**Background**

Schools, clubs and hobbyists build small robots on a bought base and add their own battery, controller and sensors. We want to sell them a tracked chassis: a bare, drivable platform on two tracks, steered by the difference in track speed. We expect to sell 500 a year.

**Goals**

- Carry 3 kg on the deck on level ground.
- Reach 0.3 m/s with that load, and turn on the spot on hard floors and low carpet.
- Climb a single 30 mm step without payload.
- Offer a flat deck area of at least 100 x 150 mm, and a protected space of at least 140 x 100 x 45 mm for battery and electronics.
- Report the travel of each track to 1 mm or finer.
- Let the owner replace a wheel, track or motor with common hand tools.

**Constraints**

- At most 380 mm long, 340 mm wide and 200 mm high.
- At most 2 kg without the owner's equipment.
- At least 12 mm of ground clearance between the tracks.
- Supply: 9 V from the owner's controller. Each side's cable ends in a six-way JST PH plug of 2.0 mm pitch, rated 2 A a contact. Its outer two contacts carry motor power, the next two sensor power, and the middle two the pulse signals.
- The deck must take round servo horns: four small screws on a 14 mm circle round an 8 mm hole.
- Use is in dry rooms with ordinary house dust.
- Beginners will run it into walls at full speed and hold the power on. Neither should damage it.
- Parts and assembly should cost no more than about 110 US dollars.

The designer's answer:

**What the tracks have to pull**

At the limits, 2 kg of chassis and 3 kg of payload make 5 kg, or 49 N. I assume a rolling drag of 0.15 of the weight, so each track needs 0.15 x 49 / 2 = 3.7 N to run straight.

Turning on the spot drags the tracks sideways. With 195 mm of track on the ground, 249 mm between the left and right wheels' middles and a friction of 0.6, that adds 0.6 x 49 x 195 / (4 x 249) = 5.8 N a side. The drive must therefore hold about 9.5 N a side. A longer ground run or a narrower stance would raise this figure.

Against a wall the tracks slip at about 0.6 x 49 / 2 = 15 N a side. The hardest case for the structure is a track that jams at full power; there the motor's stall torque sets the loads.

**Motors above the deck, sprockets off the floor**

The usual place for the drive is the rear corner, with the motors between the side plates. That gives the sprocket about seven teeth in mesh. But in reverse the rear corner meets walls and steps first, and a small gear motor would take those blows on its shaft. The motors would also close the rear of the battery space.

I put the motors on the deck, with their axes 35 mm above it, and lead each track up over a raised sprocket. A free idler takes the rear corner. About four teeth remain in mesh, the chassis becomes 178 mm high, and the motor brackets take the rear of the deck. The height and the deck fit the brief; whether four teeth hold the track at a stall without skipping is to be tested.

**Fixed wheels and a raised nose**

At 0.3 m/s indoors, springs would add parts for little gain, so all wheels turn on fixed axles. Four road wheels a side stand 65 mm apart. Three over the same length would leave 49.5 mm between rims, where a step edge could push the track in; four leave 17 mm.

The road wheels' centres are 28 mm up, so a 30 mm step would meet a plain front wheel above its centre. A nose idler 76 mm up makes the track meet the step on a slope of about 58 degrees. A carrier wheel holds up the top run.

**A bought track sets the wheel and sprocket**

A stock track saves the mould for our own links and the work of pinning them. I buy an acetal link track, 42 mm wide with 8 mm pitch and steel pins, 102 links to a side. Its guide horns run between two wheel discs 17 mm apart, with 0.4 mm of play a side.

Nineteen sprocket teeth put the pins on a radius of 24.3 mm and lay 19 x 8 = 152 mm of track a turn. The two toothed discs stand 28 mm apart.

The rear idler's axle slides 6 mm in a slot. That changes the track's path by about 8.7 mm, more than one link, so any slack between link counts can be taken up.

**Gear motor: enough pull on hard floors, little margin at stall**

A 25 mm spur gear motor for 9 V, geared 34:1, gives 0.29 N m rated, 0.93 N m stalled and 150 rpm free. At the sprocket that is 0.29 / 0.0243 = 12 N rated and 38 N stalled. With 3.7 N of drag it turns at about 135 rpm, or 0.34 m/s.

A planetary gearbox would stand a stall better, but the cost aim decides for the spur type.

The sprocket has no outer bearing, since that would need a support outside the track. Its middle stands 32.6 mm beyond the motor's bush. At stall the 4 mm shaft sees 38 x 32.6 / 6.28 = about 200 MPa in bending at the bush, and at the rated pull about 60 MPa. Where the shaft's flat begins, 2 mm further out, it can be about a sixth more. The bush will wear; its life under this load has to be tested before release, and if it is too short the sprocket needs an outer bearing after all.

**Side plates sized by the nose axle**

At stall astern, both runs at the nose idler carry 38 N and stand 75 degrees apart: 2 x 38.3 x cos 37.5° = about 61 N. It acts 30 mm outside the side plate, a moment of 1.8 N m on one axle foot. I estimate 230 MPa in a 2 mm plate at the foot's edge, still to be tested. That is beyond 5052-H32 and just under the 240 MPa yield of 6061-T6. The plate is flat and needs no bending, so it can be 6061-T6. At stall ahead the rear idler takes about 58 N over its slot, and that place is to be tested too. So thin a margin on an estimate isn't enough: the 2 A limiter described below has to cut the nose's stress to about 230 x 2 / 4.5 = 102 MPa, and the stress at the slot has to be worked out.

The axles are turned from stainless 303. Their 4 mm journal sees 61 x 11.1 / 6.2 = 109 MPa at its shoulder.

**One cross plate, used twice**

The deck and the lower plate are the same part, 1.5 mm 5052 with two bent flanges, one of them turned over. Under 29 N spread along its middle line the deck sees 29 x 185 / 4 / 58 = 23 MPa. The flanges of both point into the bay, so the deck's top stays flat.

Alone, the two plates would leave the bay open in front and behind, 54.5 mm high. An end cover of the same sheet, also used twice, closes each end. It stands against the edges of both cross plates, so one screw a side holds it without letting it turn, and a key reaches that screw between the wheels. A notch in its top edge, 40 mm wide and 12 mm deep under the deck, passes the cables with their plugs. The cross plates stay 168 mm wide up to the front cover; a nose of 97 mm would leave gaps of up to 44 mm beside it.

**Processes at 500 a year**

- Side plates, cross plates, end covers and sprocket discs are laser-cut, because 1,000 to 2,000 of each don't carry a die.
- Wheel discs number 28 x 500 = 14,000. They are stamped, and the bearing seat is reamed. I estimate 0.64 dollars each with the die, against 0.95 from the laser.
- Motor brackets are sawn from 50 x 50 x 4 stock angle and milled. This gives a 4 mm foot to tap and a 2.5 mm upright.
- Hubs, sleeves and axles are turned.
- Bearings, standoffs, tracks, motors, encoder magnets and caps are bought.

**A fuse between the stall and the plug**

A stalled motor takes 4.5 A and the plug is rated 2 A. A small board on each motor's tabs therefore carries a resettable fuse (holds 1.5 A, trips by 3 A) in the motor's line. It passes starts and reversals, and should end a held stall in a second or two.

The same board holds two Hall sensors under a four-pole magnet on the rotor. That gives 2 x 4 x 34 = 272 counts a sprocket turn, or 0.56 mm of track. The owner's cables run over the deck's rear edge and through the rear cover's notch into the bay.

**Building it and taking it apart**

1. Screw the brackets and motors to the deck.
2. Bolt the lower plate between the side plates and fit the axles.
3. Lower the deck in from above. The side plates are open-topped round the motor shafts to let it pass.
4. Bolt the deck, lower the end covers in against it and bolt them, then fit the wheels and sprockets.
5. Lay each track round, close it with its last pin and set the rear idler.

A wheel comes off with one M2 screw once the track is open. To change a motor, take off the track and sprocket, then draw the motor inward; the 49 mm between the two encoder caps leaves room for its 12.5 mm shaft.

**Check against the brief**

- Size: met without the bumpers. 336 x 300 x 178 mm, and 339 mm long with the idler fully back.
- Mass: about 1.8 kg by estimate without the bumpers, to be weighed with them.
- Payload of 3 kg: met on level ground if it is spread along the deck, with 23 MPa there and about three times that beside a hole, against a least yield of 160 MPa for 5052-H32. A load on one spot has yet to be worked out.
- Speed: 0.34 m/s by calculation; the drag is to be tested.
- Turning: within the rated pull on hard floors. On carpet with a friction of 1 it needs about 13 N against 12 N rated, so missed as a lasting pull. The motor's supplier must say how long it may carry this, or a stronger motor is needed. Whether the limiter's overload switch-off lets such a turn finish is to be tested.
- 30 mm step: to be tested.
- Ground clearance: met, 16 mm.
- Deck area: met, 111 x 179 mm ahead of the brackets, between the bends.
- Battery space: met, 156 x 173 mm and 52 mm high under the screw heads. It is covered above, below and at the sides, and a removable cover at each end lets the cables through. Ahead of that space, slots of 8.5 x 17 mm stay open at the front corners. Beside each cover, above its screws, gaps of 3.5 x 41 mm stay open too.
- Track travel: met in steady running, 0.56 mm a count. After a reversal the play in the gears and the track adds to this, to be tested.
- Supply voltage, plug layout and servo horns: met, with 9 V motors; contacts 1 and 6 for motor power, 2 and 5 for sensor power, 3 and 4 for signals; and four 2.5 mm holes on a 14 mm circle round an 8 mm hole.
- Plug rating: missed in a stall, until the fuse trips. Between 2 and 3 A the contacts may exceed their rating for longer. In place of the fuse, each board needs an electronic limiter that holds the motor to 2 A in both directions and switches off a held stall or overload, as when loaded tracks slip at a wall. That leaves about 0.93 x 2 / 4.5 = 0.41 N m, or 17 N a side, above the 13 N of the carpet turn, but it costs more than a fuse, and its room and heat under the encoder cap are to be checked.
- Hand tools: met, with hex keys, a small spanner and a pin punch. Spare motors must be sold with their boards already soldered on.
- Dust: the wheel bearings are shielded, but nothing is sealed. To be tested.
- Walls: missed. The tracks usually slip first, but gearboxes of this type are rated 0.78 N m for short loads, so a track that catches and stalls the motor at 0.93 N m can strip the last gears. A full-speed hit with full payload can bend the side plate at the nose. At 2 A a stall stays below the gears' 0.78 N m, though the jolt of a sudden catch is to be tested. A soft bumper across each end must meet the wall before the tracks do, yet sit high enough to clear a 30 mm step and, as the nose climbs, the floor behind; its depth has to be worked out within the 41 mm of length left.
- Cost: not costed. The spur motors, bought track, stamped wheel discs, shared cross plate and single side-plate design serve it. The limiters, bumpers and end covers add to it, and must be costed with the rest before release.

I have yet to put the limiter and the bumpers into the model below, and I won't release it without both.

design.py (build123d, millimetres) builds the pieces and their assembly, and ends with product, the parts list, where each made piece names the folder of its shop programs. Its other words: flexible: thin and springy; rolls: how it runs on the floor; cables: drawn only; order: each copy with the way it comes from, and how far; show: about six seconds of the product at work; along: threaded on before the wire is fixed; carries: the load of its use; yearly: how many are made in a year; spec: the ratings, loads, sizes and flows of such a product; tools: tool points with their payload. Part 1 of 2:

FILE: design.py
"""Aluminium tracked tank chassis: two side plates, two cross plates, two end covers, two encoder gear motors, fourteen wheels, two stock link tracks."""
import cmath
import math

from build123d import *


# ---- Axes, as (y, z); the nose points to -y
WHEEL_D = 48
AXLE_Z = 28
ROAD_FIRST_Y, ROAD_PITCH, ROAD_COUNT = -100, 65, 4
REAR_IDLER = (149.5, 56)  # leaves 0.6 to 1.2 of slack in the track, as its links pass the wheels
NOSE_IDLER = (-130, 76)
CARRIER = (-55, 99)
DRIVE_Y = 84
DECK_TOP = 116
MOTOR_HEIGHT = 35  # axis above the deck
SPROCKET = (DRIVE_Y, DECK_TOP + MOTOR_HEIGHT)
ROAD_WHEELS = [(ROAD_FIRST_Y + k * ROAD_PITCH, AXLE_Z) for k in range(ROAD_COUNT)]
AXLES = [*ROAD_WHEELS, REAR_IDLER, NOSE_IDLER, CARRIER]
FIXED_AXLES = [axle for axle in AXLES if axle != REAR_IDLER]
AXLE_NAMES = [*(f"road wheel {k + 1}" for k in range(ROAD_COUNT)), "rear idler", "nose idler", "carrier wheel"]
SIDES = {"left": 1, "right": -1}
WHEEL_ANGLES = {1: (0, 15, 15, 20, 25, 15, 70), -1: (85, 70, 55, 40, 15, 30, 60)}
SPROCKET_ANGLES = {1: 55, -1: 110}

# ---- Fasteners
M2, M3, M4 = 2, 3, 4
PITCH = {M2: 0.4, M3: 0.5, M4: 0.7}
M3_CLEAR, M3_CLOSE, M4_CLEAR = 3.4, 3.2, 4.3
DRILL_POINT, TAP_ROOM = 118, 3  # degrees; pitches drilled beyond a blind thread
LEAD_IN = 0.3  # chamfer on shaft ends and mouths
CAP_HEAD = {M2: (3.8, 1.5), M3: (5.5, 2.5), M4: (7, 3)}  # ISO 4762: head, key
BUTTON_D, BUTTON_H, BUTTON_KEY = 5.7, 1.65, 2  # ISO 7380 M3
NUT_AF, NUT_H, NUT_COLLAR_D, NUT_COLLAR_H = 5.5, 2.4, 5.2, 1.6  # ISO 10511 M3
WASHER = {M2: (2.2, 5, 0.3), M4: (4.3, 9, 0.8)}  # ISO 7089: bore, outside, thickness
HEAVY_WASHER = (4.3, 12, 1.6)  # DIN 7349 M4
SET_SCREW_L, SET_SCREW_KEY = 5, 1.5  # ISO 4026 M3
SCREW_L, SHORT_SCREW_L = 8, 6
STANDOFF_AF = 4.7

# ---- Side plate, drawn in (y, z)
FRAME_INSIDE = 185
SIDE_T = 2
SIDE_BOTTOM, SIDE_TOP = 16, 145
SIDE_CORNERS = [(-97, SIDE_BOTTOM, 3), (110, SIDE_BOTTOM, 20), (171, 58, 12), (97, SIDE_TOP, 0), (41, SIDE_TOP, 15), (-157, 79, 10)]  # y, z, radius
SADDLE_R, SADDLE_TIP_R = MOTOR_HEIGHT, 1.5  # the cut-out round the motor's shaft, down to the deck
SPARE_D, SPARE_HOLES = 8, [(-138.5, 74), (-67, 97), (-88, 25)]
IDLER_TRAVEL = 6  # the rear idler's slot sets the track's slack, over one link's length
SMALL_D, SMALL_HOLES = 3, [(20, 127)]

# ---- Cross plate: the deck, and turned over, the lower plate
CROSS_T, CROSS_BEND_R = 1.5, 1.5
LOWER_UNDERSIDE = 58.5
CROSS_FRONT, CROSS_REAR, CROSS_SHOULDER = -64, 109, -47
CROSS_NOSE_W, CROSS_SHOULDER_W = 168, 168  # clear of the carrier axles' screws, and wide enough to meet the front cover
FLANGE_H, FLANGE_HOLE_DROP, FLANGE_CORNER_R = 14, 8, 2
FLANGE_HOLES_Y = (-37, 21, 91)
SERVO_Y, SERVO_PITCH, SERVO_D, SERVO_CIRCLE = -42, 49, 8, 14  # round servo horn
DECK_HOLE_D, DECK_HOLES = 3.4, [(31.5, -21.5), (59, 10), (31.5, 42)]  # and their mirror images
FINE_D, FINE_ROW_X, FINE_SIDE_X, FINE_SIDE_PITCH = 2.5, (18, 32, 42), 42, 17

# ---- End cover, of the cross plate's sheet; it stands against the edges of both cross plates
COVER_H = DECK_TOP - LOWER_UNDERSIDE - 0.5  # stays below the deck's top
COVER_W, COVER_EAR_H, COVER_EAR_L, COVER_HOLE_Y = 178, 2 * FLANGE_HOLE_DROP, 20, 14
COVER_NOTCH_W, COVER_NOTCH_DEPTH = 40, 13  # passes the cables with their plugs

# ---- Motor bracket, with its origin under the motor's axis on the motor's seat
MOTOR_FACE_X = 89.5
ANGLE_LEG, ANGLE_WALL = 50, 4  # stock equal angle
FOOT_L, FOOT_W, FOOT_T = 42, 40, ANGLE_WALL
UPRIGHT_T, UPRIGHT_W, ROOT_R = 2.5, 25, 0.5
UPRIGHT_CORNER_R = 2  # where the upright's edges meet the foot
FOOT_HOLES_X, FOOT_HOLE_PITCH = (-32, -6.5), 32
BOSS_HOLE_D = 7.2

# ---- Gear motor, 25 mm class: face at z = 0, shaft toward +z
GEARBOX_D, GEARBOX_L, SHELL_T = 25, 21, 0.5
GEARBOX_FRONT_T, GEARBOX_REAR_T, POST_D = 3, 2.5, 3.5
MOUNT_PITCH = 17  # 25 mm gear motor face: two M3 holes
BOSS_D, BOSS_H = 7, 2.5
FACE_SCREW_D, FACE_SCREW_SEAM, CROSS_RECESS = 3.8, 0.15, (2.2, 0.5, 0.8)  # two sunk screws hold the front plate; recess: long, wide, deep
SHAFT_D, SHAFT_L, SHAFT_OVER_FLAT, SHAFT_FLAT_L = 4, 12.5, 3.5, 8
SHAFT_RING_D, SHAFT_RING_T, SHAFT_END_PLAY = 6, 0.5, 0.1  # the shaft's retaining ring, in front of the bush
SHAFT_RING_TOP = BOSS_H + SHAFT_END_PLAY + SHAFT_RING_T
MODULE, PRESSURE_ANGLE, PINION_SHIFT, BACKLASH = 0.4, 20, 0.3, 0.05
MESHES = [(12, 22), (12, 20), (10, 22), (10, 22), (10, 23)]  # pinion, wheel, from the rotor to the output: 34:1
MESH_Z = [(-17.8, -16.6), (-16, -14.8), (-14.2, -12.6), (-12, -9.4), (-8.8, -3.8)]  # faces of each wheel
GEAR_PIN_D, GEAR_PLAY, PINION_OVER = 1.5, 0.05, 0.4
CAN_D, CAN_L, CAN_T = 24.4, 30.8, 0.8
STAKE_D, STAKE_DEPTH, STAKE_FROM_FRONT, STAKE_ANGLES = 3, 0.4, 4.5, (55, 125, 235, 305)  # half-round dents that stop the field magnets
BELL_KEY_W, BELL_KEY_L = 1.6, 3  # two keys of the end bell lie in notches of the can
FIELD_BORE, FIELD_L, FIELD_ARC = 17.6, 19, 130
ROTOR_SHAFT_D, ARMATURE_D, ARMATURE_L, ARMATURE_Z, ARMATURE_SLOT = 2, 17, 16, -17, 2
COMMUTATOR_D, BELL_T, BELL_BOSS_D, BELL_BOSS_H = 4.5, 2.5, 6.4, 2
TAB_PITCH, TAB_W, TAB_T, TAB_L = 18.3, 2, 0.5, 4.5

# ---- Encoder: origin on the can's rear face, z away from the motor, the socket toward +y
SOCKET_ANGLE = 192  # round the motor's axis
BOARD_D, BOARD_T, BOARD_BORE, TAB_HOLE_D, LEG_HOLE_D = 24, 1.6, 3, 2.3, 0.75
SOCKET_WAYS, SOCKET_PITCH, SOCKET_ROW_Y, SOCKET_BACK = 6, 2, 7, 1.35  # JST PH, side entry
SOCKET_W, SOCKET_L, SOCKET_H, SOCKET_WALL, LEG_W = 13.9, 7.6, 4.8, 0.6, 0.5
LEG_L = 2.6  # clipped after soldering, to stay 1 off the motor
MAGNET_D, MAGNET_T, MAGNET_Z = 10, 3, 6  # pressed on until it is flush with the shaft's end
MAGNET_HUB_D, MAGNET_HUB_GRIP = 5, 0.04  # the acetal hub takes the press, and spares the ferrite
MAGNET_WAIST_AF, MAGNET_WAIST_L = 3.8, 1.4  # the ring is moulded round the hub's six-sided waist
CAP_L, CAP_WALL, CAP_LAP, CAP_PLAY, CAP_DRAFT, CAP_SLOT_DRAFT, CAP_EDGE_R = 15, 0.9, 2, 0.3, 1, 3, 0.6
BEAD_H, BEAD_LAND, BEAD_LEAD, BEAD_GAP = 0.7, 0.3, 1.3, 5
CAP_SLOT_PLAY, CAP_RIB_W, CAP_RIB_IN, CAP_RIB_ANGLES = 0.25, 0.7, 1, (25, 155, 270)

# ---- Wheel and axle
DISC_T, WHEEL_GAP, WHEEL_BOLT_CIRCLE = 2, 17, 17
WINDOW_IN_R, WINDOW_OUT_R, WINDOW_ARC, WINDOW_CORNER_R = 11.5, 19.5, 70, 1
BEARING_BORE, BEARING_D, BEARING_W, BEARING_FLANGE_D, BEARING_FLANGE_T, BEARING_RACE_D = 4, 8, 3, 9.2, 0.6, 5.4  # MF84ZZ
AXLE_D, AXLE_BODY_L, AXLE_STEP_D, AXLE_STEP_L = 6, 19, 5, 0.6
AXLE_FOOT_AF, AXLE_FOOT_L = 8, 3
JOURNAL_PLAY, END_FLOAT, BEARING_GRIP = 0.01, 0.4, 0.01
BEARING_SEAT_D = BEARING_D - BEARING_GRIP
AXLE_M4_DEPTH, AXLE_M2_DEPTH = 7.5, 6.5
WHEEL_W = WHEEL_GAP + 2 * DISC_T
AXLE_L = AXLE_BODY_L + WHEEL_W + 2 * BEARING_FLANGE_T + END_FLOAT
SIDE_OUT_X = FRAME_INSIDE / 2 + SIDE_T
TRACK_X = SIDE_OUT_X + AXLE_BODY_L + BEARING_FLANGE_T + WHEEL_W / 2

# ---- Link of the stock track, 42 wide: x across (outward), y from hinge to hinge, z toward the ground
LINK_PITCH, KNUCKLE_R = 8, 1.5
LINK_ZONES = (-16.5, -11, -6.5, -2.2, 2.2, 6.5, 11, 18, 20.8, 23)  # knuckles of this link and the next, in turn
EDGE_PAD = 2.5  # the web stands out beyond the hinges on the outer edge
LINK_W = LINK_ZONES[-1] + EDGE_PAD - LINK_ZONES[0]
KNUCKLE_GAP, HINGE_GAP = 0.3, 0.2
CLEAT_W, CLEAT_TOP_W, CLEAT_END_CHAMFER = 2.4, 2, 0.8
CLEAT_H = AXLE_Z - WHEEL_D / 2 - KNUCKLE_R  # pin above the floor
CLEAT_NOTCH_X, CLEAT_NOTCH_W, CLEAT_NOTCH_DEPTH = (-9, 3, 12), 1, 0.3
TOOTH_WINDOW_W = 4
RIB_W, RIB_H, RIB_SPLAY = 1, 2.1, 1.8
HORN_PLAY, HORN_T, HORN_TIP_T, HORN_L, HORN_TIP_L, HORN_H = 0.4, 1.8, 1.1, 3.8, 1.8, 5
PIN_D, PIN_SUNK = 1.2, 0.5
TRACK_START_Y = 1  # a pin of the ground run

# ---- Sprocket and hub
SPROCKET_TEETH, SPROCKET_D, SPROCKET_GAP, SPROCKET_BOLT_CIRCLE = 19, 54, 28, 21
SEAT_R, SEAT_ARC, SEAT_PLAY = 1.8, 160, 0.15  # the seat cups the track's knuckle, and its sides stand square to the link's pull
FLANK_R, TOOTH_TIP_R = 3.5, 0.7  # the flank curves away inside the path of a knuckle that swings in; one arc
SPROCKET_WINDOW_IN_R, SPROCKET_WINDOW_OUT_R, SPROCKET_WINDOW_ARC = 10, 19, 66
SPROCKET_PITCH_R = LINK_PITCH / 2 / math.sin(math.pi / SPROCKET_TEETH)
HUB_D, HUB_CHAMFER = 14, 0.4
HUB_NOSE_D, HUB_NOSE_L = 9, 2  # passes between the motor's screw heads, and stops on the ring that turns with the shaft
HUB_BORE_DEPTH, HUB_DRILL_D, HUB_DRILL_DEPTH, SET_SCREW_Z, HUB_M4_DEPTH = 10.5, 3.8, 11.5, 5.6, 9
DRIVE_HOLE_D, DRIVE_HOLE_AF, DRIVE_PLAY, SHANK_SHORT = 8, 6.6, 0.3, 0.4  # two flats drive the discs
SLEEVE_D = 10  # between the discs, where the hub's screw clamps them
SPROCKET_W = SPROCKET_GAP + 2 * DISC_T
SHANK_L = SPROCKET_W - SHANK_SHORT
HUB_X = MOTOR_FACE_X + SHAFT_RING_TOP
HUB_L = TRACK_X - SPROCKET_W / 2 - HUB_X  # pushed home, the hub puts the sprocket in line with the wheels

UP = (Align.CENTER, Align.CENTER, Align.MIN)
DOWN = (Align.CENTER, Align.CENTER, Align.MAX)


def polar(radius, angle):
    return radius * math.cos(math.radians(angle)), radius * math.sin(math.radians(angle))


def both_sides(points):
    return [(s * x, y) for x, y in points for s in (1, -1)]


def corner_at(sketch, point):
    return sketch.vertices().sort_by_distance((*point, 0))[0]


# ================================================================ frame
def side_plate_outline():
    with BuildSketch() as plate:
        Polygon(*[c[:2] for c in SIDE_CORNERS], align=None)
        for y, z, radius in SIDE_CORNERS:
            if radius:
                fillet(corner_at(plate, (y, z)), radius)
        with Locations(SPROCKET):
            Circle(SADDLE_R, mode=Mode.SUBTRACT)
        fillet([v for v in plate.vertices() if abs(math.dist((v.X, v.Y), SPROCKET) - SADDLE_R) < 0.01], SADDLE_TIP_R)
        with Locations(REAR_IDLER):
            SlotCenterToCenter(IDLER_TRAVEL, M4_CLEAR, mode=Mode.SUBTRACT)
        for places, d in ((FIXED_AXLES, M4_CLEAR), (FRAME_SCREWS + COVER_SCREWS, M3_CLEAR), (SPARE_HOLES, SPARE_D), (SMALL_HOLES, SMALL_D)):
            with Locations(*places):
                Circle(d / 2, mode=Mode.SUBTRACT)
    return plate.sketch


def make_side_plate():
    outline = side_plate_outline()
    with BuildPart() as plate:
        extrude(outline, amount=SIDE_T, dir=(0, 0, 1))
    return plate.part


FRAME_SCREWS = [(y, z) for z in (LOWER_UNDERSIDE + FLANGE_HOLE_DROP, DECK_TOP - FLANGE_HOLE_DROP) for y in FLANGE_HOLES_Y]
COVER_SCREWS = [(y, LOWER_UNDERSIDE + FLANGE_HOLE_DROP) for y in (CROSS_FRONT - COVER_HOLE_Y, CROSS_REAR + COVER_HOLE_Y)]
FOOT_HOLES = [(x, s * FOOT_HOLE_PITCH / 2) for x in FOOT_HOLES_X for s in (1, -1)]


def cross_plate_holes():
    """The holes in the flat of the cross plate, as (places, diameter)."""
    servos = [(k * SERVO_PITCH, SERVO_Y) for k in (-1, 0, 1)]
    horn_holes = [(x + dx, y + dy) for x, y in servos for dx, dy in (polar(SERVO_CIRCLE / 2, 90 * k) for k in range(4))]
    rows = [DRIVE_Y + s * FOOT_HOLE_PITCH / 2 for s in (1, -1)]
    fine = [(0, y) for y in rows] + both_sides([(x, y) for x in FINE_ROW_X for y in rows] + [(FINE_SIDE_X, DRIVE_Y + s * FINE_SIDE_PITCH / 2) for s in (1, -1)])
    brackets = both_sides([(MOTOR_FACE_X + x, DRIVE_Y + y) for x, y in FOOT_HOLES])
    return [(servos, SERVO_D), (horn_holes + fine, FINE_D), (both_sides(DECK_HOLES), DECK_HOLE_D), (brackets, M3_CLEAR)]


def cross_plate_plan(half_width):
    with BuildSketch() as plan:
        right = [(CROSS_NOSE_W / 2, CROSS_FRONT), (CROSS_SHOULDER_W / 2, CROSS_SHOULDER), (half_width, CROSS_SHOULDER), (half_width, CROSS_REAR)]
        Polygon(*right, *[(-x, y) for x, y in reversed(right)], align=None)
        fillet([corner_at(plan, p) for p in both_sides(right[:2])], FLANGE_CORNER_R)
        for places, d in cross_plate_holes():
            with Locations(*places):
                Circle(d / 2, mode=Mode.SUBTRACT)
    return plan.sketch


def make_cross_plate():
    """Outer face on z = 0, flanges toward +z."""
    plan = cross_plate_plan(FRAME_INSIDE / 2)
    with BuildPart() as plate:
        with BuildSketch(Plane.XZ.offset(-CROSS_REAR)) as channel:
            Rectangle(FRAME_INSIDE, FLANGE_H, align=(Align.CENTER, Align.MIN))
            fillet(channel.vertices().group_by(Axis.Y)[0], CROSS_BEND_R + CROSS_T)
            with Locations((0, CROSS_T + FLANGE_H)):
                RectangleRounded(FRAME_INSIDE - 2 * CROSS_T, 2 * FLANGE_H, CROSS_BEND_R, mode=Mode.SUBTRACT)
        extrude(amount=CROSS_REAR - CROSS_FRONT)
        extrude(plan, amount=FLANGE_H, dir=(0, 0, 1), mode=Mode.INTERSECT)
        fillet(plate.edges().filter_by(Axis.X).group_by(Axis.Z)[-1], FLANGE_CORNER_R)
        with BuildSketch(Plane.YZ):
            with Locations(*[(y, FLANGE_HOLE_DROP) for y in FLANGE_HOLES_Y]):
                Circle(M3_CLEAR / 2)
        extrude(amount=FRAME_INSIDE, both=True, mode=Mode.SUBTRACT)
    return plate.part


def make_end_cover():
    """Inner face on y = 0, lower edge on z = 0, ears toward +y."""
    with BuildPart() as cover:
        with BuildSketch() as channel:
            Rectangle(FRAME_INSIDE, COVER_EAR_L, align=(Align.CENTER, Align.MIN))
            fillet(channel.vertices().group_by(Axis.Y)[0], CROSS_BEND_R + CROSS_T)
            with Locations((0, CROSS_T + COVER_EAR_L)):
                RectangleRounded(FRAME_INSIDE - 2 * CROSS_T, 2 * COVER_EAR_L, CROSS_BEND_R, mode=Mode.SUBTRACT)
        extrude(amount=COVER_H)
        with BuildSketch(Plane.XZ):
            Rectangle(COVER_W, COVER_H, align=(Align.CENTER, Align.MIN))
            Rectangle(FRAME_INSIDE, COVER_EAR_H, align=(Align.CENTER, Align.MIN))
            with Locations((0, COVER_H)):
                RectangleRounded(COVER_NOTCH_W, 2 * COVER_NOTCH_DEPTH, FLANGE_CORNER_R, mode=Mode.SUBTRACT)
        extrude(amount=FRAME_INSIDE, both=True, mode=Mode.INTERSECT)
        fillet(cover.edges().filter_by(Axis.X).group_by(Axis.Y)[-1], FLANGE_CORNER_R)
        with BuildSketch(Plane.YZ):
            with Locations((COVER_HOLE_Y, FLANGE_HOLE_DROP)):
                Circle(M3_CLEAR / 2)
        extrude(amount=FRAME_INSIDE, both=True, mode=Mode.SUBTRACT)
    return cover.part


def make_motor_bracket():
    """Cut from the stock angle: the foot keeps its wall, and the upright is milled down to the motor's seat."""
    heel, top = UPRIGHT_T - FOOT_L, ANGLE_LEG
    with BuildPart() as bracket:
        with BuildSketch(Plane.XZ) as section:
            Polygon((heel, 0), (UPRIGHT_T, 0), (UPRIGHT_T, top), (0, top), (0, FOOT_T), (heel, FOOT_T), align=None)
            fillet(section.vertices().sort_by_distance((0, FOOT_T, 0))[0], ROOT_R)
        extrude(amount=FOOT_W / 2, both=True)
        with BuildSketch(Plane.YZ) as upright:
            Rectangle(FOOT_W, FOOT_T, align=(Align.CENTER, Align.MIN))
            Rectangle(UPRIGHT_W, MOTOR_HEIGHT, align=(Align.CENTER, Align.MIN))
            fillet([corner_at(upright, p) for p in both_sides([(UPRIGHT_W / 2, FOOT_T)])], UPRIGHT_CORNER_R)
            with Locations((0, MOTOR_HEIGHT)):
                Circle(UPRIGHT_W / 2)
                Circle(BOSS_HOLE_D / 2, mode=Mode.SUBTRACT)
                with GridLocations(0, MOUNT_PITCH, 1, 2):
                    Circle(M3_CLOSE / 2, mode=Mode.SUBTRACT)
        extrude(amount=FOOT_L, both=True, mode=Mode.INTERSECT)
        with Locations(*[(x, y, FOOT_T) for x, y in FOOT_HOLES]):
            Hole(M3 / 2, FOOT_T)  # tapped M3
    return bracket.part


# ================================================================ wheels and sprockets
def windows(inner, outer, arc):
    """Three sector windows, between the standoffs at 0, 120 and 240 degrees."""
    with BuildSketch() as one:
        with BuildLine():
            a, b = 60 - arc / 2, 60 + arc / 2
            CenterArc((0, 0), inner, a, arc)
            CenterArc((0, 0), outer, a, arc)
            Line(polar(inner, a), polar(outer, a))
            Line(polar(inner, b), polar(outer, b))
        make_face()
        fillet(one.vertices(), WINDOW_CORNER_R)
    return [one.face().rotate(Axis.Z, 120 * k) for k in range(3)]


def wheel_disc_outline():
    openings = windows(WINDOW_IN_R, WINDOW_OUT_R, WINDOW_ARC)
    with BuildSketch() as disc:
        Circle(WHEEL_D / 2)
        Circle(BEARING_SEAT_D / 2, mode=Mode.SUBTRACT)  # reamed, a press fit for the MF84ZZ
        add(openings, mode=Mode.SUBTRACT)
        with PolarLocations(WHEEL_BOLT_CIRCLE / 2, 3):
            Circle(M3_CLOSE / 2, mode=Mode.SUBTRACT)
    return disc.sketch


def make_wheel_disc():
    outline = wheel_disc_outline()
    with BuildPart() as disc:
        extrude(outline, amount=DISC_T, dir=(0, 0, 1))
    return disc.part


def sprocket_disc_outline():
    openings = windows(SPROCKET_WINDOW_IN_R, SPROCKET_WINDOW_OUT_R, SPROCKET_WINDOW_ARC)
    step, tip = 360 / SPROCKET_TEETH, SPROCKET_D / 2
    seat = SPROCKET_PITCH_R - KNUCKLE_R - SEAT_PLAY + SEAT_R
    flank = seat + cmath.rect(SEAT_R + FLANK_R, math.radians(180 - SEAT_ARC / 2))  # centre of the flank's arc, tangent to the seat
    foot = seat + cmath.rect(SEAT_R, math.radians(180 - SEAT_ARC / 2))
    crest = cmath.rect(tip, cmath.phase(flank) - math.acos((tip**2 + abs(flank) ** 2 - FLANK_R**2) / (2 * tip * abs(flank))))
    with BuildSketch() as disc:
        with BuildLine():
            for k in range(SPROCKET_TEETH):
                turned = lambda p, n=k: ((q := p * cmath.rect(1, math.radians(n * step))).real, q.imag)
                RadiusArc(turned(crest.conjugate()), turned(foot.conjugate()), -FLANK_R)
                ThreePointArc(turned(foot.conjugate()), turned(seat - SEAT_R), turned(foot))
                RadiusArc(turned(foot), turned(crest), -FLANK_R)
                RadiusArc(turned(crest), turned(crest.conjugate(), k + 1), -tip)
        make_face()
        fillet([v for v in disc.vertices() if math.hypot(v.X, v.Y) > tip - 0.01], TOOTH_TIP_R)
        add(openings, mode=Mode.SUBTRACT)
        with PolarLocations(SPROCKET_BOLT_CIRCLE / 2, 3):
            Circle(M3_CLOSE / 2, mode=Mode.SUBTRACT)
        with BuildSketch(mode=Mode.SUBTRACT):
            Circle(DRIVE_HOLE_D / 2)
            Rectangle(DRIVE_HOLE_AF, DRIVE_HOLE_D, mode=Mode.INTERSECT)
    return disc.sketch


def make_sprocket_disc():
    outline = sprocket_disc_outline()
    with BuildPart() as disc:
        extrude(outline, amount=DISC_T, dir=(0, 0, 1))
    return disc.part


def point_depth(d):
    return d / 2 / math.tan(math.radians(DRILL_POINT / 2))


def blind_hole(d, depth, drill, drilled):
    """(radius, depth) of a tapped or reamed hole, from the drill's point to the mouth."""
    return [(0, drilled + point_depth(drill)), (drill / 2, drilled), (drill / 2, depth), (d / 2, depth), (d / 2, LEAD_IN), (d / 2 + LEAD_IN, 0)]


def blind_thread(d, depth):
    return blind_hole(d, depth, d - PITCH[d], depth + TAP_ROOM * PITCH[d])


def from_tip(hole, tip):
    return [(r, tip - z) for r, z in reversed(hole)]


def axle_profile():
    """(radius, z) from the side plate to the tip."""
    c, body, journal, tip = LEAD_IN, AXLE_D / 2, (BEARING_BORE - JOURNAL_PLAY) / 2, AXLE_L
    step = AXLE_BODY_L - AXLE_STEP_L  # the step bears on the inner ring only
    flats, corners = AXLE_FOOT_AF / 2, AXLE_FOOT_AF / math.sqrt(3) + 0.1
    bevel = (corners - flats) * math.tan(math.radians(30))
    foot = [(flats - 0.1, 0), (corners, bevel), (corners, AXLE_FOOT_L - bevel), (flats - 0.1, AXLE_FOOT_L)]
    return [*foot, (body, AXLE_FOOT_L), (body, step - c), (body - c, step), (AXLE_STEP_D / 2, step), (AXLE_STEP_D / 2, AXLE_BODY_L), (journal, AXLE_BODY_L), (journal, tip - c), (journal - c, tip)]


def make_axle():
    with BuildPart() as axle:
        with BuildSketch(Plane.XZ):
            Polygon(*blind_thread(M4, AXLE_M4_DEPTH), *axle_profile(), *from_tip(blind_thread(M2, AXLE_M2_DEPTH), AXLE_L), align=None)
        revolve(axis=Axis.Z)
        with BuildSketch():
            hexagon(AXLE_FOOT_AF)
        extrude(amount=AXLE_L, mode=Mode.INTERSECT)
    return axle.part


def hub_profile():
    """(radius, z) of the end toward the motor, and of the end toward the discs."""
    c, nose, body, shank, tip = HUB_CHAMFER, HUB_NOSE_D / 2, HUB_D / 2, (DRIVE_HOLE_D - DRIVE_PLAY) / 2, HUB_L + SHANK_L
    return ([(nose - c, 0), (nose, c), (nose, HUB_NOSE_L), (body - c, HUB_NOSE_L), (body, HUB_NOSE_L + c)],
            [(body, HUB_L - c), (body - c, HUB_L), (shank, HUB_L), (shank, tip - c), (shank - c, tip)])


def make_sprocket_hub():
    """The set screw and the flats face along x."""
    bore = blind_hole(SHAFT_D, HUB_BORE_DEPTH, HUB_DRILL_D, HUB_DRILL_DEPTH)  # 4 H7, for the motor's D shaft
    motor_end, disc_end = hub_profile()
    with BuildPart() as hub:
        with BuildSketch(Plane.XZ):
            Polygon(*bore, *motor_end, *disc_end, *from_tip(blind_thread(M4, HUB_M4_DEPTH), HUB_L + SHANK_L), align=None)
        revolve(axis=Axis.Z)
        with BuildSketch(Plane.XY.offset(HUB_L)):
            Circle(HUB_D / 2)
            Rectangle(DRIVE_HOLE_AF - DRIVE_PLAY, HUB_D, mode=Mode.SUBTRACT)
        extrude(amount=SHANK_L, mode=Mode.SUBTRACT)
        with BuildSketch(Plane.YZ):
            with Locations((0, SET_SCREW_Z)):
                Circle(M3 / 2)  # tapped M3
        extrude(amount=HUB_D / 2, mode=Mode.SUBTRACT)
    return hub.part


def make_sprocket_sleeve():
    with BuildPart() as sleeve:
        Cylinder(SLEEVE_D / 2, SPROCKET_GAP)
        Hole(DRIVE_HOLE_D / 2)
    return sleeve.part


# ================================================================ track
def link_knuckles():
    """Spans across the link of the knuckles that grip its own pin, and of those that turn on the next one."""
    first, last = LINK_ZONES[0], LINK_ZONES[-1]
    spans = [(a + KNUCKLE_GAP / 2 * (a != first), b - KNUCKLE_GAP / 2 * (b != last)) for a, b in zip(LINK_ZONES, LINK_ZONES[1:])]
    return spans[::2], spans[1::2]


def make_track_link():
    """One link with its steel pin."""
    tight, free = link_knuckles()
    first, last, room = LINK_ZONES[0], LINK_ZONES[-1], KNUCKLE_R + HINGE_GAP
    tooth_x = (SPROCKET_GAP + DISC_T) / 2
    web = [(TOOTH_WINDOW_W / 2 - tooth_x, tooth_x - TOOTH_WINDOW_W / 2), (tooth_x + TOOTH_WINDOW_W / 2, last + EDGE_PAD)]
    with BuildPart() as link:
        # cleat, over the link's own hinge
        with BuildSketch(Plane.YZ.offset(first)):
            Polygon((-CLEAT_W / 2, 0), (CLEAT_W / 2, 0), (CLEAT_TOP_W / 2, CLEAT_H), (-CLEAT_TOP_W / 2, CLEAT_H), align=None)
        extrude(amount=last - first)
        chamfer(link.edges().filter_by(Axis.Y).group_by(Axis.Z)[-1], CLEAT_END_CHAMFER)
        with Locations(*[(x, 0, CLEAT_H) for x in CLEAT_NOTCH_X]):
            Box(CLEAT_NOTCH_W, CLEAT_W, CLEAT_NOTCH_DEPTH, align=DOWN, mode=Mode.SUBTRACT)
        for (_, a), (b, _) in zip(tight, tight[1:]):
            with Locations((a, 0, 0)):
                Box(b - a, 2 * room, room, align=(Align.MIN, Align.CENTER, Align.MIN), mode=Mode.SUBTRACT)
        # knuckles
        for spans, y in ((tight, 0), (free, LINK_PITCH)):
            for a, b in spans:
                with BuildSketch(Plane.YZ.offset(a)):
                    with Locations((y, 0)):
                        Circle(KNUCKLE_R)
                extrude(amount=b - a)
        # web that the wheels run on, open where the sprocket's teeth come through
        with BuildSketch():
            for left, right in web:
                for spans, y0, y1 in (([(left, right)], room, LINK_PITCH - room), (tight, 0, room), (free, LINK_PITCH - room, LINK_PITCH)):
                    for a, b in ((max(a, left), min(b, right)) for a, b in spans):
                        if b > a:
                            with Locations((a, y0)):
                                Rectangle(b - a, y1 - y0, align=Align.MIN)
            # its inner edge slants in toward the next hinge
            Polygon((web[0][0], room), (free[0][0], LINK_PITCH - room), (web[0][0], LINK_PITCH - room), align=None, mode=Mode.SUBTRACT)
        extrude(amount=-KNUCKLE_R)
        # a slanted rib from the cleat to each edge of the free knuckles, but not across the window
        ribs = [(a + RIB_W / 2, -RIB_SPLAY) for a, _ in free[:-1]] + [(b - RIB_W / 2, RIB_SPLAY) for _, b in free]
        for x, splay in ribs:
            for y, shift, high in ((CLEAT_TOP_W / 2, splay, RIB_H), (LINK_PITCH - room, 0, KNUCKLE_R), (LINK_PITCH, 0, KNUCKLE_R / 2)):
                with BuildSketch(Plane.XZ.offset(-y)):
                    with Locations((x + shift, 0)):
                        Rectangle(RIB_W, high, align=(Align.CENTER, Align.MIN))
            loft(ruled=True)
        # guide horns, between the wheel's discs
        for s in (1, -1):
            x = s * (WHEEL_GAP / 2 - HORN_PLAY - HORN_T / 2)
            for z, thick, long in ((-KNUCKLE_R, HORN_T, HORN_L), (-KNUCKLE_R - HORN_H, HORN_TIP_T, HORN_TIP_L)):
                with BuildSketch(Plane.XY.offset(z)):
                    with Locations((x, LINK_PITCH / 2)):
                        Rectangle(thick, long)
            loft(ruled=True)
        # pin, sunk at both ends
        with BuildSketch(Plane.YZ.offset(first)):
            Circle(PIN_D / 2)
        extrude(amount=last - first)
        for x in (first, last):
            with Locations(Plane.YZ.offset(x)):
                Cylinder(PIN_D / 2, 2 * PIN_SUNK, mode=Mode.SUBTRACT)
    return link.part


def onto(pin, centre, radius, turn):
    """The next pin, if it lies on that circle."""
    reach = abs(pin - centre)
    return centre + cmath.rect(radius, cmath.phase(pin - centre) + turn * math.acos((reach**2 + radius**2 - LINK_PITCH**2) / (2 * reach * radius)))


def taut_run(pin, wheels, turn):
    """Pins (y + jz) of a taut run over wheels [(centre, radius to the pins)], until it reaches the last one. turn: 1 anticlockwise, -1 clockwise."""
    pins, wheels = [pin], [(complex(*centre), radius) for centre, radius in wheels]
    while True:
        centre, radius = wheels[0]
        touches = abs(pin - centre) < math.hypot(radius, LINK_PITCH)
        if touches and len(wheels) == 1:
            return pins
        ways = [cmath.rect(LINK_PITCH, cmath.phase(c - pin) - turn * math.asin(min(1, r / abs(c - pin)))) for c, r in wheels[:2]]
        if touches and pin.imag > CLEAT_H + 0.01:
            ways.insert(0, onto(pin, centre, math.hypot(radius, LINK_PITCH / 2), turn) - pin)
        way = min(ways, key=lambda w: turn * cmath.phase(w / ways[0]))
        if len(wheels) > 1 and way == ways[-1]:
            wheels.pop(0)
        pin += way
        pins.append(pin)


def track_pins():
    """All pins of one loop, and the angle of a sprocket seat. The slack hangs between the sprocket and the carrier."""
    start, r, centre = complex(TRACK_START_Y, CLEAT_H), WHEEL_D / 2 + KNUCKLE_R, complex(*SPROCKET)
    front = taut_run(start, [(ROAD_WHEELS[0], r), (NOSE_IDLER, r), (CARRIER, r)], -1)
    front.append(2 * front[-1] - front[-2])
    rear = taut_run(start, [(ROAD_WHEELS[-1], r), (REAR_IDLER, r), (SPROCKET, SPROCKET_PITCH_R)], 1)
    rear.append(onto(rear[-1], centre, SPROCKET_PITCH_R, 1))
    seat, tooth = cmath.phase(rear[-1] - centre), cmath.rect(1, 2 * math.pi / SPROCKET_TEETH)
    while cmath.phase((front[-1] - rear[-1]) / ((rear[-1] - centre) * (tooth - 1))) > 0:
        rear.append(centre + (rear[-1] - centre) * tooth)
    span = front[-1] - rear[-1]
    count = math.ceil(abs(span) / LINK_PITCH)
    low, high = 0, math.pi / count
    for _ in range(50):
        kink = (low + high) / 2
        low, high = (kink, high) if math.sin(count * kink) / math.sin(kink) * LINK_PITCH > abs(span) else (low, kink)
    for k in range(count - 1):
        rear.append(rear[-1] + cmath.rect(LINK_PITCH, cmath.phase(span) + (count - 1 - 2 * k) * kink))
    return rear + front[:0:-1], math.degrees(seat)


PINS, SEAT_ANGLE = track_pins()
LINK_COUNT = len(PINS)


def link_place(side, k):
    here, there = (PINS[k], PINS[(k + 1) % LINK_COUNT])[::-side]
    way = side * (there - here) * 1j
    return Plane((0, here.real, here.imag), x_dir=(side, 0, 0), z_dir=(0, way.real, way.imag)).location


def make_track(side):
    """The closed chain of links as it lies round its wheels. Its wider edge faces outward, so left and right run in opposite senses."""
    link = make_track_link()
    with BuildPart() as track:
        with Locations(*[link_place(side, k) for k in range(LINK_COUNT)]):
            add(link)
    return track.part


# ================================================================ gear motor (bought) and encoder
def gear_centres():
    """Axes of the rotor, the four compound gears on their two pins, and the output shaft."""
    to_a, a_to_b, to_b = (MODULE * sum(MESHES[k]) / 2 for k in (0, 1, -1))
    apart = math.degrees(math.acos((to_a**2 + to_b**2 - a_to_b**2) / (2 * to_a * to_b)))
    a, b = polar(to_a, 270 + apart / 2), polar(to_b, 270 - apart / 2)
    return [(0, 0), a, b, a, b, (0, 0)]


def gear_angles(output):
    """The angle of each of those six that puts all teeth in mesh."""
    centres, angles = gear_centres(), [output]
    for (pinion, wheel), p, w in reversed(list(zip(MESHES, centres, centres[1:]))):
        way = math.degrees(math.atan2(p[1] - w[1], p[0] - w[0]))
        angles.insert(0, (way + 180 + 180 / pinion + (way - angles[0]) * wheel / pinion) % 360)
    return angles


def gear_outline(teeth, shift):
    pitch_r, pressure = MODULE * teeth / 2, math.radians(PRESSURE_ANGLE)
    base, root, tip = pitch_r * math.cos(pressure), pitch_r + MODULE * (shift - 1.25), pitch_r + MODULE * (shift + 0.9)
    involute = lambda r: math.tan(a := math.acos(min(1, base / r))) - a
    half = lambda r: math.degrees((MODULE * (math.pi / 2 + 2 * shift * math.tan(pressure)) - BACKLASH / 2) / (2 * pitch_r) + involute(pitch_r) - involute(r))
    radii = (root, (max(root, base) + tip) / 2, tip)
    with BuildSketch() as gear:
        with BuildLine():
            for k in range(teeth):
                rise, fall = ([polar(r, 360 * k / teeth + s * half(r)) for r in radii] for s in (-1, 1))
                ThreePointArc(*rise)
                Line(rise[-1], fall[-1])
                ThreePointArc(*fall)
                Line(fall[0], polar(root, 360 * (k + 1) / teeth - half(root)))
        make_face()
    return gear.sketch


def make_gearbox_case():
    """Front plate with its bush, rear plate, sleeve, two posts and two gear pins."""
    floor, roof = GEARBOX_REAR_T - GEARBOX_L, -GEARBOX_FRONT_T
    with BuildPart() as case:
        Cylinder(GEARBOX_D / 2, GEARBOX_L, align=DOWN)
        Cylinder(BOSS_D / 2, BOSS_H, align=UP)
        with Locations((0, 0, roof)):
            Cylinder(GEARBOX_D / 2 - SHELL_T, roof - floor, align=DOWN, mode=Mode.SUBTRACT)
            Cylinder(BOSS_D / 2, roof - MESH_Z[-1][1] - GEAR_PLAY, align=DOWN)
            with GridLocations(MOUNT_PITCH, 0, 2, 1):
                Cylinder(POST_D / 2, roof - floor, align=DOWN)
        for k, centre in enumerate(gear_centres()[1:3]):
            with Locations((*centre, floor)):
                Cylinder(GEAR_PIN_D / 2, roof - floor, align=UP)
                Cylinder(GEAR_PIN_D * 0.8, MESH_Z[k][0] - floor - GEAR_PLAY, align=UP)
            with Locations((*centre, roof)):
                Cylinder(GEAR_PIN_D * 0.8, roof - MESH_Z[k + 3][1] - PINION_OVER - GEAR_PLAY, align=DOWN)
        with BuildSketch(Plane.XY.offset(BOSS_H)):
            Circle((SHAFT_D + GEAR_PLAY) / 2)
            with GridLocations(0, MOUNT_PITCH, 1, 2):
                Circle(M3 / 2)  # tapped M3
        extrude(amount=MESH_Z[-1][1] - BOSS_H, mode=Mode.SUBTRACT)
        with Locations((0, 0, floor)):
            Hole(BELL_BOSS_D / 2, GEARBOX_REAR_T)
        # the heads of the screws in the posts
        with BuildSketch():
            with GridLocations(MOUNT_PITCH, 0, 2, 1):
                Circle(FACE_SCREW_D / 2 + FACE_SCREW_SEAM)
                Circle(FACE_SCREW_D / 2, mode=Mode.SUBTRACT)
                for angle in (45, 135):
                    Rectangle(*CROSS_RECESS[:2], rotation=angle)
        extrude(amount=-CROSS_RECESS[2], mode=Mode.SUBTRACT)
        # the seams of the sleeve
        for z in (roof, floor):
            with Locations((0, 0, z)):
                Torus(GEARBOX_D / 2, SHELL_T / 3, mode=Mode.SUBTRACT)
    return case.part


def make_compound_gear(k):
    """The wheel of mesh k with the pinion of the next."""
    wheel, pinion = gear_outline(MESHES[k][1], -PINION_SHIFT), gear_outline(MESHES[k + 1][0], PINION_SHIFT)
    (low, middle), high = MESH_Z[k], MESH_Z[k + 1][1] + PINION_OVER
    with BuildPart() as gear:
        extrude(Pos(0, 0, low) * wheel, amount=middle - low, dir=(0, 0, 1))
        extrude(Pos(0, 0, middle) * pinion, amount=high - middle, dir=(0, 0, 1))
        Hole((GEAR_PIN_D + GEAR_PLAY) / 2)
    return gear.part


def make_output_shaft():
    """The flat faces +x."""
    wheel, (low, high) = gear_outline(MESHES[-1][1], -PINION_SHIFT), MESH_Z[-1]
    with BuildPart() as shaft:
        extrude(Pos(0, 0, low) * wheel, amount=high - low, dir=(0, 0, 1))
        with Locations((0, 0, high)):
            Cylinder(SHAFT_D / 2 - JOURNAL_PLAY / 2, SHAFT_L - high, align=UP)
        chamfer(shaft.edges().sort_by(Axis.Z)[-1], LEAD_IN)
        with Locations((0, 0, SHAFT_RING_TOP)):
            Cylinder(SHAFT_RING_D / 2, SHAFT_RING_T, align=DOWN)
        with Locations((SHAFT_OVER_FLAT - SHAFT_D / 2, 0, SHAFT_L)):
            Box(SHAFT_D, SHAFT_D, SHAFT_FLAT_L, align=(Align.MIN, Align.CENTER, Align.MAX), mode=Mode.SUBTRACT)
    return shaft.part


def make_motor_can():
    """Drawn can with its front bush and two field magnets, in the encoder's coordinates."""
    with BuildPart() as can:
        Cylinder(CAN_D / 2, CAN_L, align=DOWN)
        fillet(can.edges().sort_by(Axis.Z)[0], CAN_T)
        Cylinder(CAN_D / 2 - CAN_T, CAN_L - CAN_T, align=DOWN, mode=Mode.SUBTRACT)
        Box(BELL_KEY_W, CAN_D, BELL_KEY_L, align=DOWN, mode=Mode.SUBTRACT)
        for angle in STAKE_ANGLES:
            with BuildSketch(Plane.YZ.rotated((0, 0, angle)).offset(CAN_D / 2)):
                with Locations((0, STAKE_FROM_FRONT - CAN_L)):
                    Circle(STAKE_D / 2)
                    Rectangle(STAKE_D, STAKE_D, align=(Align.CENTER, Align.MIN), mode=Mode.SUBTRACT)
            extrude(amount=-STAKE_DEPTH, mode=Mode.SUBTRACT)
        with Locations((0, 0, -CAN_L)):
            Cylinder(BELL_BOSS_D / 2, BELL_BOSS_H, align=DOWN)
        Hole((ROTOR_SHAFT_D + GEAR_PLAY) / 2)
        for angle in (90, 270):
            with BuildSketch(Plane.XZ.rotated((0, 0, angle - FIELD_ARC / 2))):
                with Locations((FIELD_BORE / 2, ARMATURE_Z)):
                    Rectangle((CAN_D - CAN_T - FIELD_BORE) / 2, FIELD_L, align=(Align.MIN, Align.CENTER))
            revolve(axis=Axis.Z, revolution_arc=FIELD_ARC)
    return can.part


def make_motor_end_bell():
    """With the rear bush, two brushes and their solder tabs."""
    with BuildPart() as bell:
        with BuildSketch():
            Circle(CAN_D / 2)
            Circle(CAN_D / 2 - 2 * CAN_T, mode=Mode.SUBTRACT)
            Rectangle(BELL_KEY_W, CAN_D, mode=Mode.INTERSECT)
        extrude(amount=-BELL_KEY_L)
        Cylinder(CAN_D / 2 - CAN_T, BELL_T, align=DOWN)
        Cylinder(BELL_BOSS_D / 2, BELL_BOSS_H, align=UP)
        with GridLocations(TAB_PITCH, 0, 2, 1):
            Box(TAB_T, TAB_W, TAB_L, align=UP)
        with BuildSketch(Plane.XY.offset(-BELL_T)):
            Rectangle(TAB_PITCH, TAB_W)
            Circle((COMMUTATOR_D + GEAR_PLAY) / 2, mode=Mode.SUBTRACT)
        extrude(amount=-BELL_T)
        Hole((ROTOR_SHAFT_D + GEAR_PLAY) / 2)
    return bell.part


def make_motor_rotor():
    """Shaft, three-pole armature, commutator and pinion, in the gearbox's coordinates."""
    pinion, rear = gear_outline(MESHES[0][0], PINION_SHIFT), -GEARBOX_L - CAN_L
    low, high = MESH_Z[0][0] - PINION_OVER, MESH_Z[0][1] + PINION_OVER
    with BuildPart() as rotor:
        extrude(Pos(0, 0, low) * pinion, amount=high - low, dir=(0, 0, 1))
        with Locations((0, 0, low)):
            Cylinder(ROTOR_SHAFT_D / 2, low - rear + MAGNET_Z + MAGNET_T, align=DOWN)
        with Locations((0, 0, rear + BELL_T + GEAR_PLAY)):
            Cylinder(COMMUTATOR_D / 2, CAN_L - CAN_T - BELL_T - 2 * GEAR_PLAY, align=UP)
        with BuildSketch(Plane.XY.offset(rear - ARMATURE_Z)):
            Circle(ARMATURE_D / 2)
            with PolarLocations(ARMATURE_D / 2, 3):
                Rectangle(ARMATURE_D / 2, ARMATURE_SLOT, mode=Mode.SUBTRACT)
        extrude(amount=ARMATURE_L / 2, both=True)
    return rotor.part


SOCKET_LEGS = [((k - (SOCKET_WAYS - 1) / 2) * SOCKET_PITCH, SOCKET_ROW_Y) for k in range(SOCKET_WAYS)]


def make_encoder_board():
    with BuildPart() as board:
        with BuildSketch():
            Circle(BOARD_D / 2)
            Circle(BOARD_BORE / 2, mode=Mode.SUBTRACT)
            with GridLocations(TAB_PITCH, 0, 2, 1):
                Circle(TAB_HOLE_D / 2, mode=Mode.SUBTRACT)
            with Locations(*SOCKET_LEGS):
                Circle(LEG_HOLE_D / 2, mode=Mode.SUBTRACT)
        extrude(amount=BOARD_T)
    return board.part


def make_encoder_socket():
    """Stands on z = 0, the board's top, with its mouth toward +y."""
    back, mouth = SOCKET_ROW_Y - SOCKET_BACK, SOCKET_ROW_Y - SOCKET_BACK + SOCKET_L
    depth = SOCKET_L - 2 * SOCKET_BACK
    with BuildPart() as socket:
        with Locations((0, back, 0)):
            Box(SOCKET_W, SOCKET_L, SOCKET_H, align=(Align.CENTER, Align.MIN, Align.MIN))
        with Locations((0, mouth, SOCKET_WALL)):
            Box(SOCKET_W - 2 * SOCKET_WALL, depth, SOCKET_H - 2 * SOCKET_WALL, align=(Align.CENTER, Align.MAX, Align.MIN), mode=Mode.SUBTRACT)
            Box((SOCKET_WAYS - 2) * SOCKET_PITCH, depth / 2, SOCKET_H, align=(Align.CENTER, Align.MAX, Align.MIN), mode=Mode.SUBTRACT)  # the plug's key
        with Locations(*SOCKET_LEGS):
            Box(LEG_W, LEG_W, LEG_L, align=DOWN)
            with Locations((0, 0, SOCKET_H / 2)):
                Box(LEG_W, depth, LEG_W, align=(Align.CENTER, Align.MIN, Align.CENTER))
    return socket.part


def make_magnet_hub():
    with BuildPart() as hub:
        Cylinder(MAGNET_HUB_D / 2, MAGNET_T, align=UP)
        Hole((ROTOR_SHAFT_D - MAGNET_HUB_GRIP) / 2)
        chamfer(hub.edges().filter_by(GeomType.CIRCLE).group_by(SortBy.RADIUS)[0], LEAD_IN)
        with BuildSketch(Plane.XY.offset(MAGNET_T / 2)):
            Circle(MAGNET_HUB_D / 2)
            RegularPolygon(MAGNET_WAIST_AF / 2, 6, major_radius=False, mode=Mode.SUBTRACT)
        extrude(amount=MAGNET_WAIST_L / 2, both=True, mode=Mode.SUBTRACT)
    return hub.part


def make_encoder_magnet():
    hub = make_magnet_hub()
    with BuildPart() as magnet:
        Cylinder(MAGNET_D / 2, MAGNET_T, align=UP)
        Hole(MAGNET_WAIST_AF / 2 - LEAD_IN)
        add(hub, mode=Mode.SUBTRACT)
    return magnet.part


CAP_BORE_R = (CAN_D + CAP_PLAY) / 2
CAP_SLOT_W = SOCKET_W + 2 * CAP_SLOT_PLAY
CAP_SLOT_H = CAP_LAP + BELL_BOSS_H + BOARD_T + SOCKET_H + CAP_SLOT_PLAY


def cap_bore(z):
    return CAP_BORE_R - z * math.tan(math.radians(CAP_DRAFT))


def cap_outside():
    with BuildPart() as cap:
        Cone(cap_bore(0) + CAP_WALL, cap_bore(CAP_L) + CAP_WALL, CAP_L, align=UP)
        fillet(cap.edges().sort_by(Axis.Z)[-1], CAP_EDGE_R)
    return cap.part


def cap_slot():
    with BuildSketch(Plane.XZ) as slot:
        Trapezoid(CAP_SLOT_W + 2 * CAP_SLOT_H * math.tan(math.radians(CAP_SLOT_DRAFT)), CAP_SLOT_H, 90 - CAP_SLOT_DRAFT, align=(Align.CENTER, Align.MIN))
    return slot.sketch


def make_encoder_cap():
    """Mouth on z = 0. It centres on the can; three ribs stop it on the board, and a bead snaps under the board's edge."""
    outside, slot, roof, under = cap_outside(), cap_slot(), CAP_L - CAP_WALL, CAP_LAP + BELL_BOSS_H
    crest, start = cap_bore(under) - BEAD_H, under - BEAD_LAND - BEAD_LEAD
    bead = [(cap_bore(start), start), (crest, under - BEAD_LAND), (crest, under), (CAP_BORE_R, under), (CAP_BORE_R, start)]
    with BuildPart() as cap:
        add(outside)
        with BuildSketch(Plane.XZ) as room:
            Polygon((0, 0), (CAP_BORE_R + LEAD_IN, 0), (cap_bore(LEAD_IN), LEAD_IN), (cap_bore(roof), roof), (0, roof), align=None)
            fillet(corner_at(room, (CAP_BORE_R, roof)), CAP_WALL / 2)
        revolve(axis=Axis.Z, mode=Mode.SUBTRACT)
        for angle in CAP_RIB_ANGLES[1:]:  # the bead stops short of the ribs
            with BuildSketch(Plane.XZ.rotated((0, 0, angle + BEAD_GAP))):
                Polygon(*bead, align=None)
            revolve(axis=Axis.Z, revolution_arc=CAP_RIB_ANGLES[2] - CAP_RIB_ANGLES[1] - 2 * BEAD_GAP)
        with BuildSketch(Plane.XY.offset(under + BOARD_T)):
            for angle in CAP_RIB_ANGLES:
                with Locations(Rot(0, 0, angle) * Pos(CAP_BORE_R - CAP_RIB_IN, 0)):
                    Rectangle(CAP_RIB_IN + CAP_WALL / 3, CAP_RIB_W, align=(Align.MIN, Align.CENTER))
        extrude(amount=roof - under - BOARD_T, taper=-CAP_DRAFT)
        extrude(slot, amount=CAN_D, dir=(0, 1, 0), mode=Mode.SUBTRACT)
    return cap.part


# ================================================================ standard parts
def hexagon(across_flats):
    return RegularPolygon(across_flats / 2, 6, major_radius=False)


def make_cap_screw(d, length):
    head, key = CAP_HEAD[d]
    with BuildPart() as screw:
        Cylinder(head / 2, d, align=UP)
        Cylinder(d / 2, length, align=DOWN)
        rims = screw.edges().filter_by(GeomType.CIRCLE).sort_by(Axis.Z)
        chamfer([rims[0], rims[-1]], d / 10)
        with BuildSketch(Plane.XY.offset(d)):
            hexagon(key)
        extrude(amount=-0.55 * d, mode=Mode.SUBTRACT)
    return screw.part


def make_button_screw(length):
    with BuildPart() as screw:
        with BuildSketch(Plane.XZ):
            with BuildLine():
                rim, crown = (BUTTON_D / 2, BUTTON_H / 6), (BUTTON_D / 4, BUTTON_H)
                Polyline(crown, (0, BUTTON_H), (0, -length), (0.4 * M3, -length), (M3 / 2, M3 / 10 - length), (M3 / 2, 0), (BUTTON_D / 2, 0), rim)
                RadiusArc(crown, rim, BUTTON_D / 2)
            make_face()
        revolve(axis=Axis.Z)
        with BuildSketch(Plane.XY.offset(BUTTON_H)):
            hexagon(BUTTON_KEY)
        extrude(amount=-0.7 * BUTTON_H, mode=Mode.SUBTRACT)
    return screw.part


def make_set_screw():
    with BuildPart() as screw:
        Cylinder(M3 / 2, SET_SCREW_L, align=DOWN)
        chamfer(screw.edges().sort_by(Axis.Z)[0], PITCH[M3])
        with BuildSketch():
            hexagon(SET_SCREW_KEY)
        extrude(amount=-0.4 * SET_SCREW_L, mode=Mode.SUBTRACT)
    return screw.part


def make_tapped_hexagon(across_flats, length):
    """An M3 nut or standoff."""
    with BuildPart() as piece:
        Cylinder(0.59 * across_flats, length, align=UP)
        chamfer(piece.edges().filter_by(GeomType.CIRCLE), 0.08 * across_flats)
        with BuildSketch():
            hexagon(across_flats)
        extrude(amount=length, mode=Mode.INTERSECT)
        Hole(M3 / 2)
    return piece.part


def make_lock_nut():
    body = make_tapped_hexagon(NUT_AF, NUT_H)
    with BuildPart() as nut:
        add(body)
        with Locations((0, 0, NUT_H)):
            Cylinder(NUT_COLLAR_D / 2, NUT_COLLAR_H, align=UP)
        fillet(nut.edges().sort_by(Axis.Z)[-1], NUT_COLLAR_H / 4)
        Hole(M3 / 2)
    return nut.part


def make_washer(bore, outside, thickness):
    with BuildPart() as washer:
        Cylinder(outside / 2, thickness, align=UP)
        Hole(bore / 2)
    return washer.part


def make_bearing_outer_ring():
    """The flange stands on z = 0."""
    with BuildPart() as ring:
        Cylinder(BEARING_FLANGE_D / 2, BEARING_FLANGE_T, align=UP)
        Cylinder(BEARING_D / 2, BEARING_W - BEARING_FLANGE_T, align=DOWN)
        chamfer(ring.edges().sort_by(Axis.Z)[0], LEAD_IN)
        Hole(BEARING_RACE_D / 2 + GEAR_PLAY)
    return ring.part


def make_bearing_inner_ring():
    with BuildPart() as ring:
        with Locations((0, 0, BEARING_FLANGE_T)):
            Cylinder(BEARING_RACE_D / 2, BEARING_W, align=DOWN)
        Hole(BEARING_BORE / 2)
    return ring.part


# ================================================================ places
def across(side, x, point, angle=0, facing=1):
    """At x from the middle on that side, on the axis through point (y, z); z points outward (facing 1) or inward (-1), x at angle."""
    return Plane((side * x, *point), x_dir=(0, *polar(1, angle)), z_dir=(side * facing, 0, 0)).location


def sprocket_angle(side):
    step = 360 / SPROCKET_TEETH
    return SEAT_ANGLE + step * round((SPROCKET_ANGLES[side] - SEAT_ANGLE) / step)


def on_faces(middle, gap):
    """The two outer faces of a pair of discs, z away from them."""
    return [middle * Rot(180, 0, 0) * Pos(0, 0, gap / 2 + DISC_T), middle * Pos(0, 0, gap / 2 + DISC_T)]


def bolt_circle(d):
    return [Pos(*polar(d / 2, 120 * k)) for k in range(3)]

if __name__ == "__main__":
    sides = list(SIDES.values())
    wheels = [across(s, TRACK_X, axle, angle) for s in sides for axle, angle in zip(AXLES, WHEEL_ANGLES[s])]
    axles = [across(s, SIDE_OUT_X, axle) for s in sides for axle in AXLES]
    wheel_faces = [face for wheel in wheels for face in on_faces(wheel, WHEEL_GAP)]
    sprockets = [across(s, TRACK_X, SPROCKET, sprocket_angle(s)) for s in sides]
    sprocket_faces = [face for sprocket in sprockets for face in on_faces(sprocket, SPROCKET_GAP)]
    hubs = [across(s, HUB_X, SPROCKET, sprocket_angle(s)) for s in sides]
    brackets = [Pos(s * MOTOR_FACE_X, DRIVE_Y, DECK_TOP) * Rot(0, 0, 90 - 90 * s) for s in sides]
    motors = [across(s, MOTOR_FACE_X, SPROCKET) for s in sides]
    encoders = [motor * Pos(0, 0, -GEARBOX_L - CAN_L) * Rot(0, 0, SOCKET_ANGLE - 90) * Rot(0, 180, 0) for motor in motors]
    trains = [[motor * Pos(*centre) * Rot(0, 0, angle) for centre, angle in zip(gear_centres(), gear_angles(s * sprocket_angle(s)))] for s, motor in zip(sides, motors)]
    tip = Pos(0, 0, AXLE_L)
    covers = [Pos(0, CROSS_FRONT, LOWER_UNDERSIDE) * Rot(0, 0, 180), Pos(0, CROSS_REAR, LOWER_UNDERSIDE)]

    side_plate, cross_plate, end_cover, bracket = make_side_plate(), make_cross_plate(), make_end_cover(), make_motor_bracket()
    wheel_disc, axle, sprocket_disc, hub = make_wheel_disc(), make_axle(), make_sprocket_disc(), make_sprocket_hub()
    sleeve = make_sprocket_sleeve()
    left_track, right_track = make_track(1), make_track(-1)
    case, output, gears = make_gearbox_case(), make_output_shaft(), [make_compound_gear(k) for k in range(4)]
    can, bell, rotor = make_motor_can(), make_motor_end_bell(), make_motor_rotor()
    board, socket, cap = make_encoder_board(), make_encoder_socket(), make_encoder_cap()
    magnet, magnet_hub = make_encoder_magnet(), make_magnet_hub()
    cap_m2, cap_m3, cap_m4 = make_cap_screw(M2, SHORT_SCREW_L), make_cap_screw(M3, SCREW_L), make_cap_screw(M4, SCREW_L)
    button, short_button, set_screw = make_button_screw(SCREW_L), make_button_screw(SHORT_SCREW_L), make_set_screw()
    nut, washer_m2, washer_m4, heavy_washer = make_lock_nut(), make_washer(*WASHER[M2]), make_washer(*WASHER[M4]), make_washer(*HEAVY_WASHER)
    short_standoff, long_standoff = make_tapped_hexagon(STANDOFF_AF, WHEEL_GAP), make_tapped_hexagon(STANDOFF_AF, SPROCKET_GAP)
    outer_ring, inner_ring = make_bearing_outer_ring(), make_bearing_inner_ring()

    assembly = Compound(children=[
        Pos(0, 0, LOWER_UNDERSIDE) * cross_plate,  # Cross plate-1
        Pos(0, 0, DECK_TOP) * Rot(0, 180, 0) * cross_plate,  # Cross plate-2
        *[Pos(s * (SIDE_OUT_X - SIDE_T / 2) - SIDE_T / 2, 0, 0) * Plane.YZ.location * side_plate for s in sides],  # Side plate
        *[across(s, SIDE_OUT_X, p) * button for s in sides for p in FRAME_SCREWS],  # Frame screw
        *[across(s, FRAME_INSIDE / 2 - CROSS_T, p, facing=-1) * nut for s in sides for p in FRAME_SCREWS],  # Frame nut
        *[place * end_cover for place in covers],  # End cover
        *[across(s, SIDE_OUT_X, p) * button for s in sides for p in COVER_SCREWS],  # Cover screw
        *[across(s, FRAME_INSIDE / 2 - CROSS_T, p, facing=-1) * nut for s in sides for p in COVER_SCREWS],  # Cover nut
        *[place * bracket for place in brackets],  # Motor bracket
        *[place * Pos(x, y, -CROSS_T) * Rot(180, 0, 0) * button for place in brackets for x, y in FOOT_HOLES],  # Bracket screw, thread lock
        *[place * case for place in motors],  # Gearbox case
        *[place * Pos(0, s * MOUNT_PITCH / 2, UPRIGHT_T) * short_button for place in motors for s in (1, -1)],  # Motor screw, thread lock
        *[place * can for place in encoders],  # Motor can
        *[place * bell for place in encoders],  # Motor end bell
        *[train[0] * rotor for train in trains],  # Motor rotor
        *[train[1] * gears[0] for train in trains],  # First gear
        *[train[2] * gears[1] for train in trains],  # Second gear
        *[train[3] * gears[2] for train in trains],  # Third gear
        *[train[4] * gears[3] for train in trains],  # Fourth gear
        *[train[5] * output for train in trains],  # Output shaft
        *[place * Pos(0, 0, BELL_BOSS_H) * board for place in encoders],  # Encoder board
        *[place * Pos(0, 0, BELL_BOSS_H + BOARD_T) * socket for place in encoders],  # Encoder socket
        *[place * Pos(0, 0, MAGNET_Z) * magnet for place in encoders],  # Encoder magnet
        *[place * Pos(0, 0, MAGNET_Z) * magnet_hub for place in encoders],  # Magnet hub
        *[place * Pos(0, 0, -CAP_LAP) * cap for place in encoders],  # Encoder cap
        *[place * hub for place in hubs],  # Sprocket hub
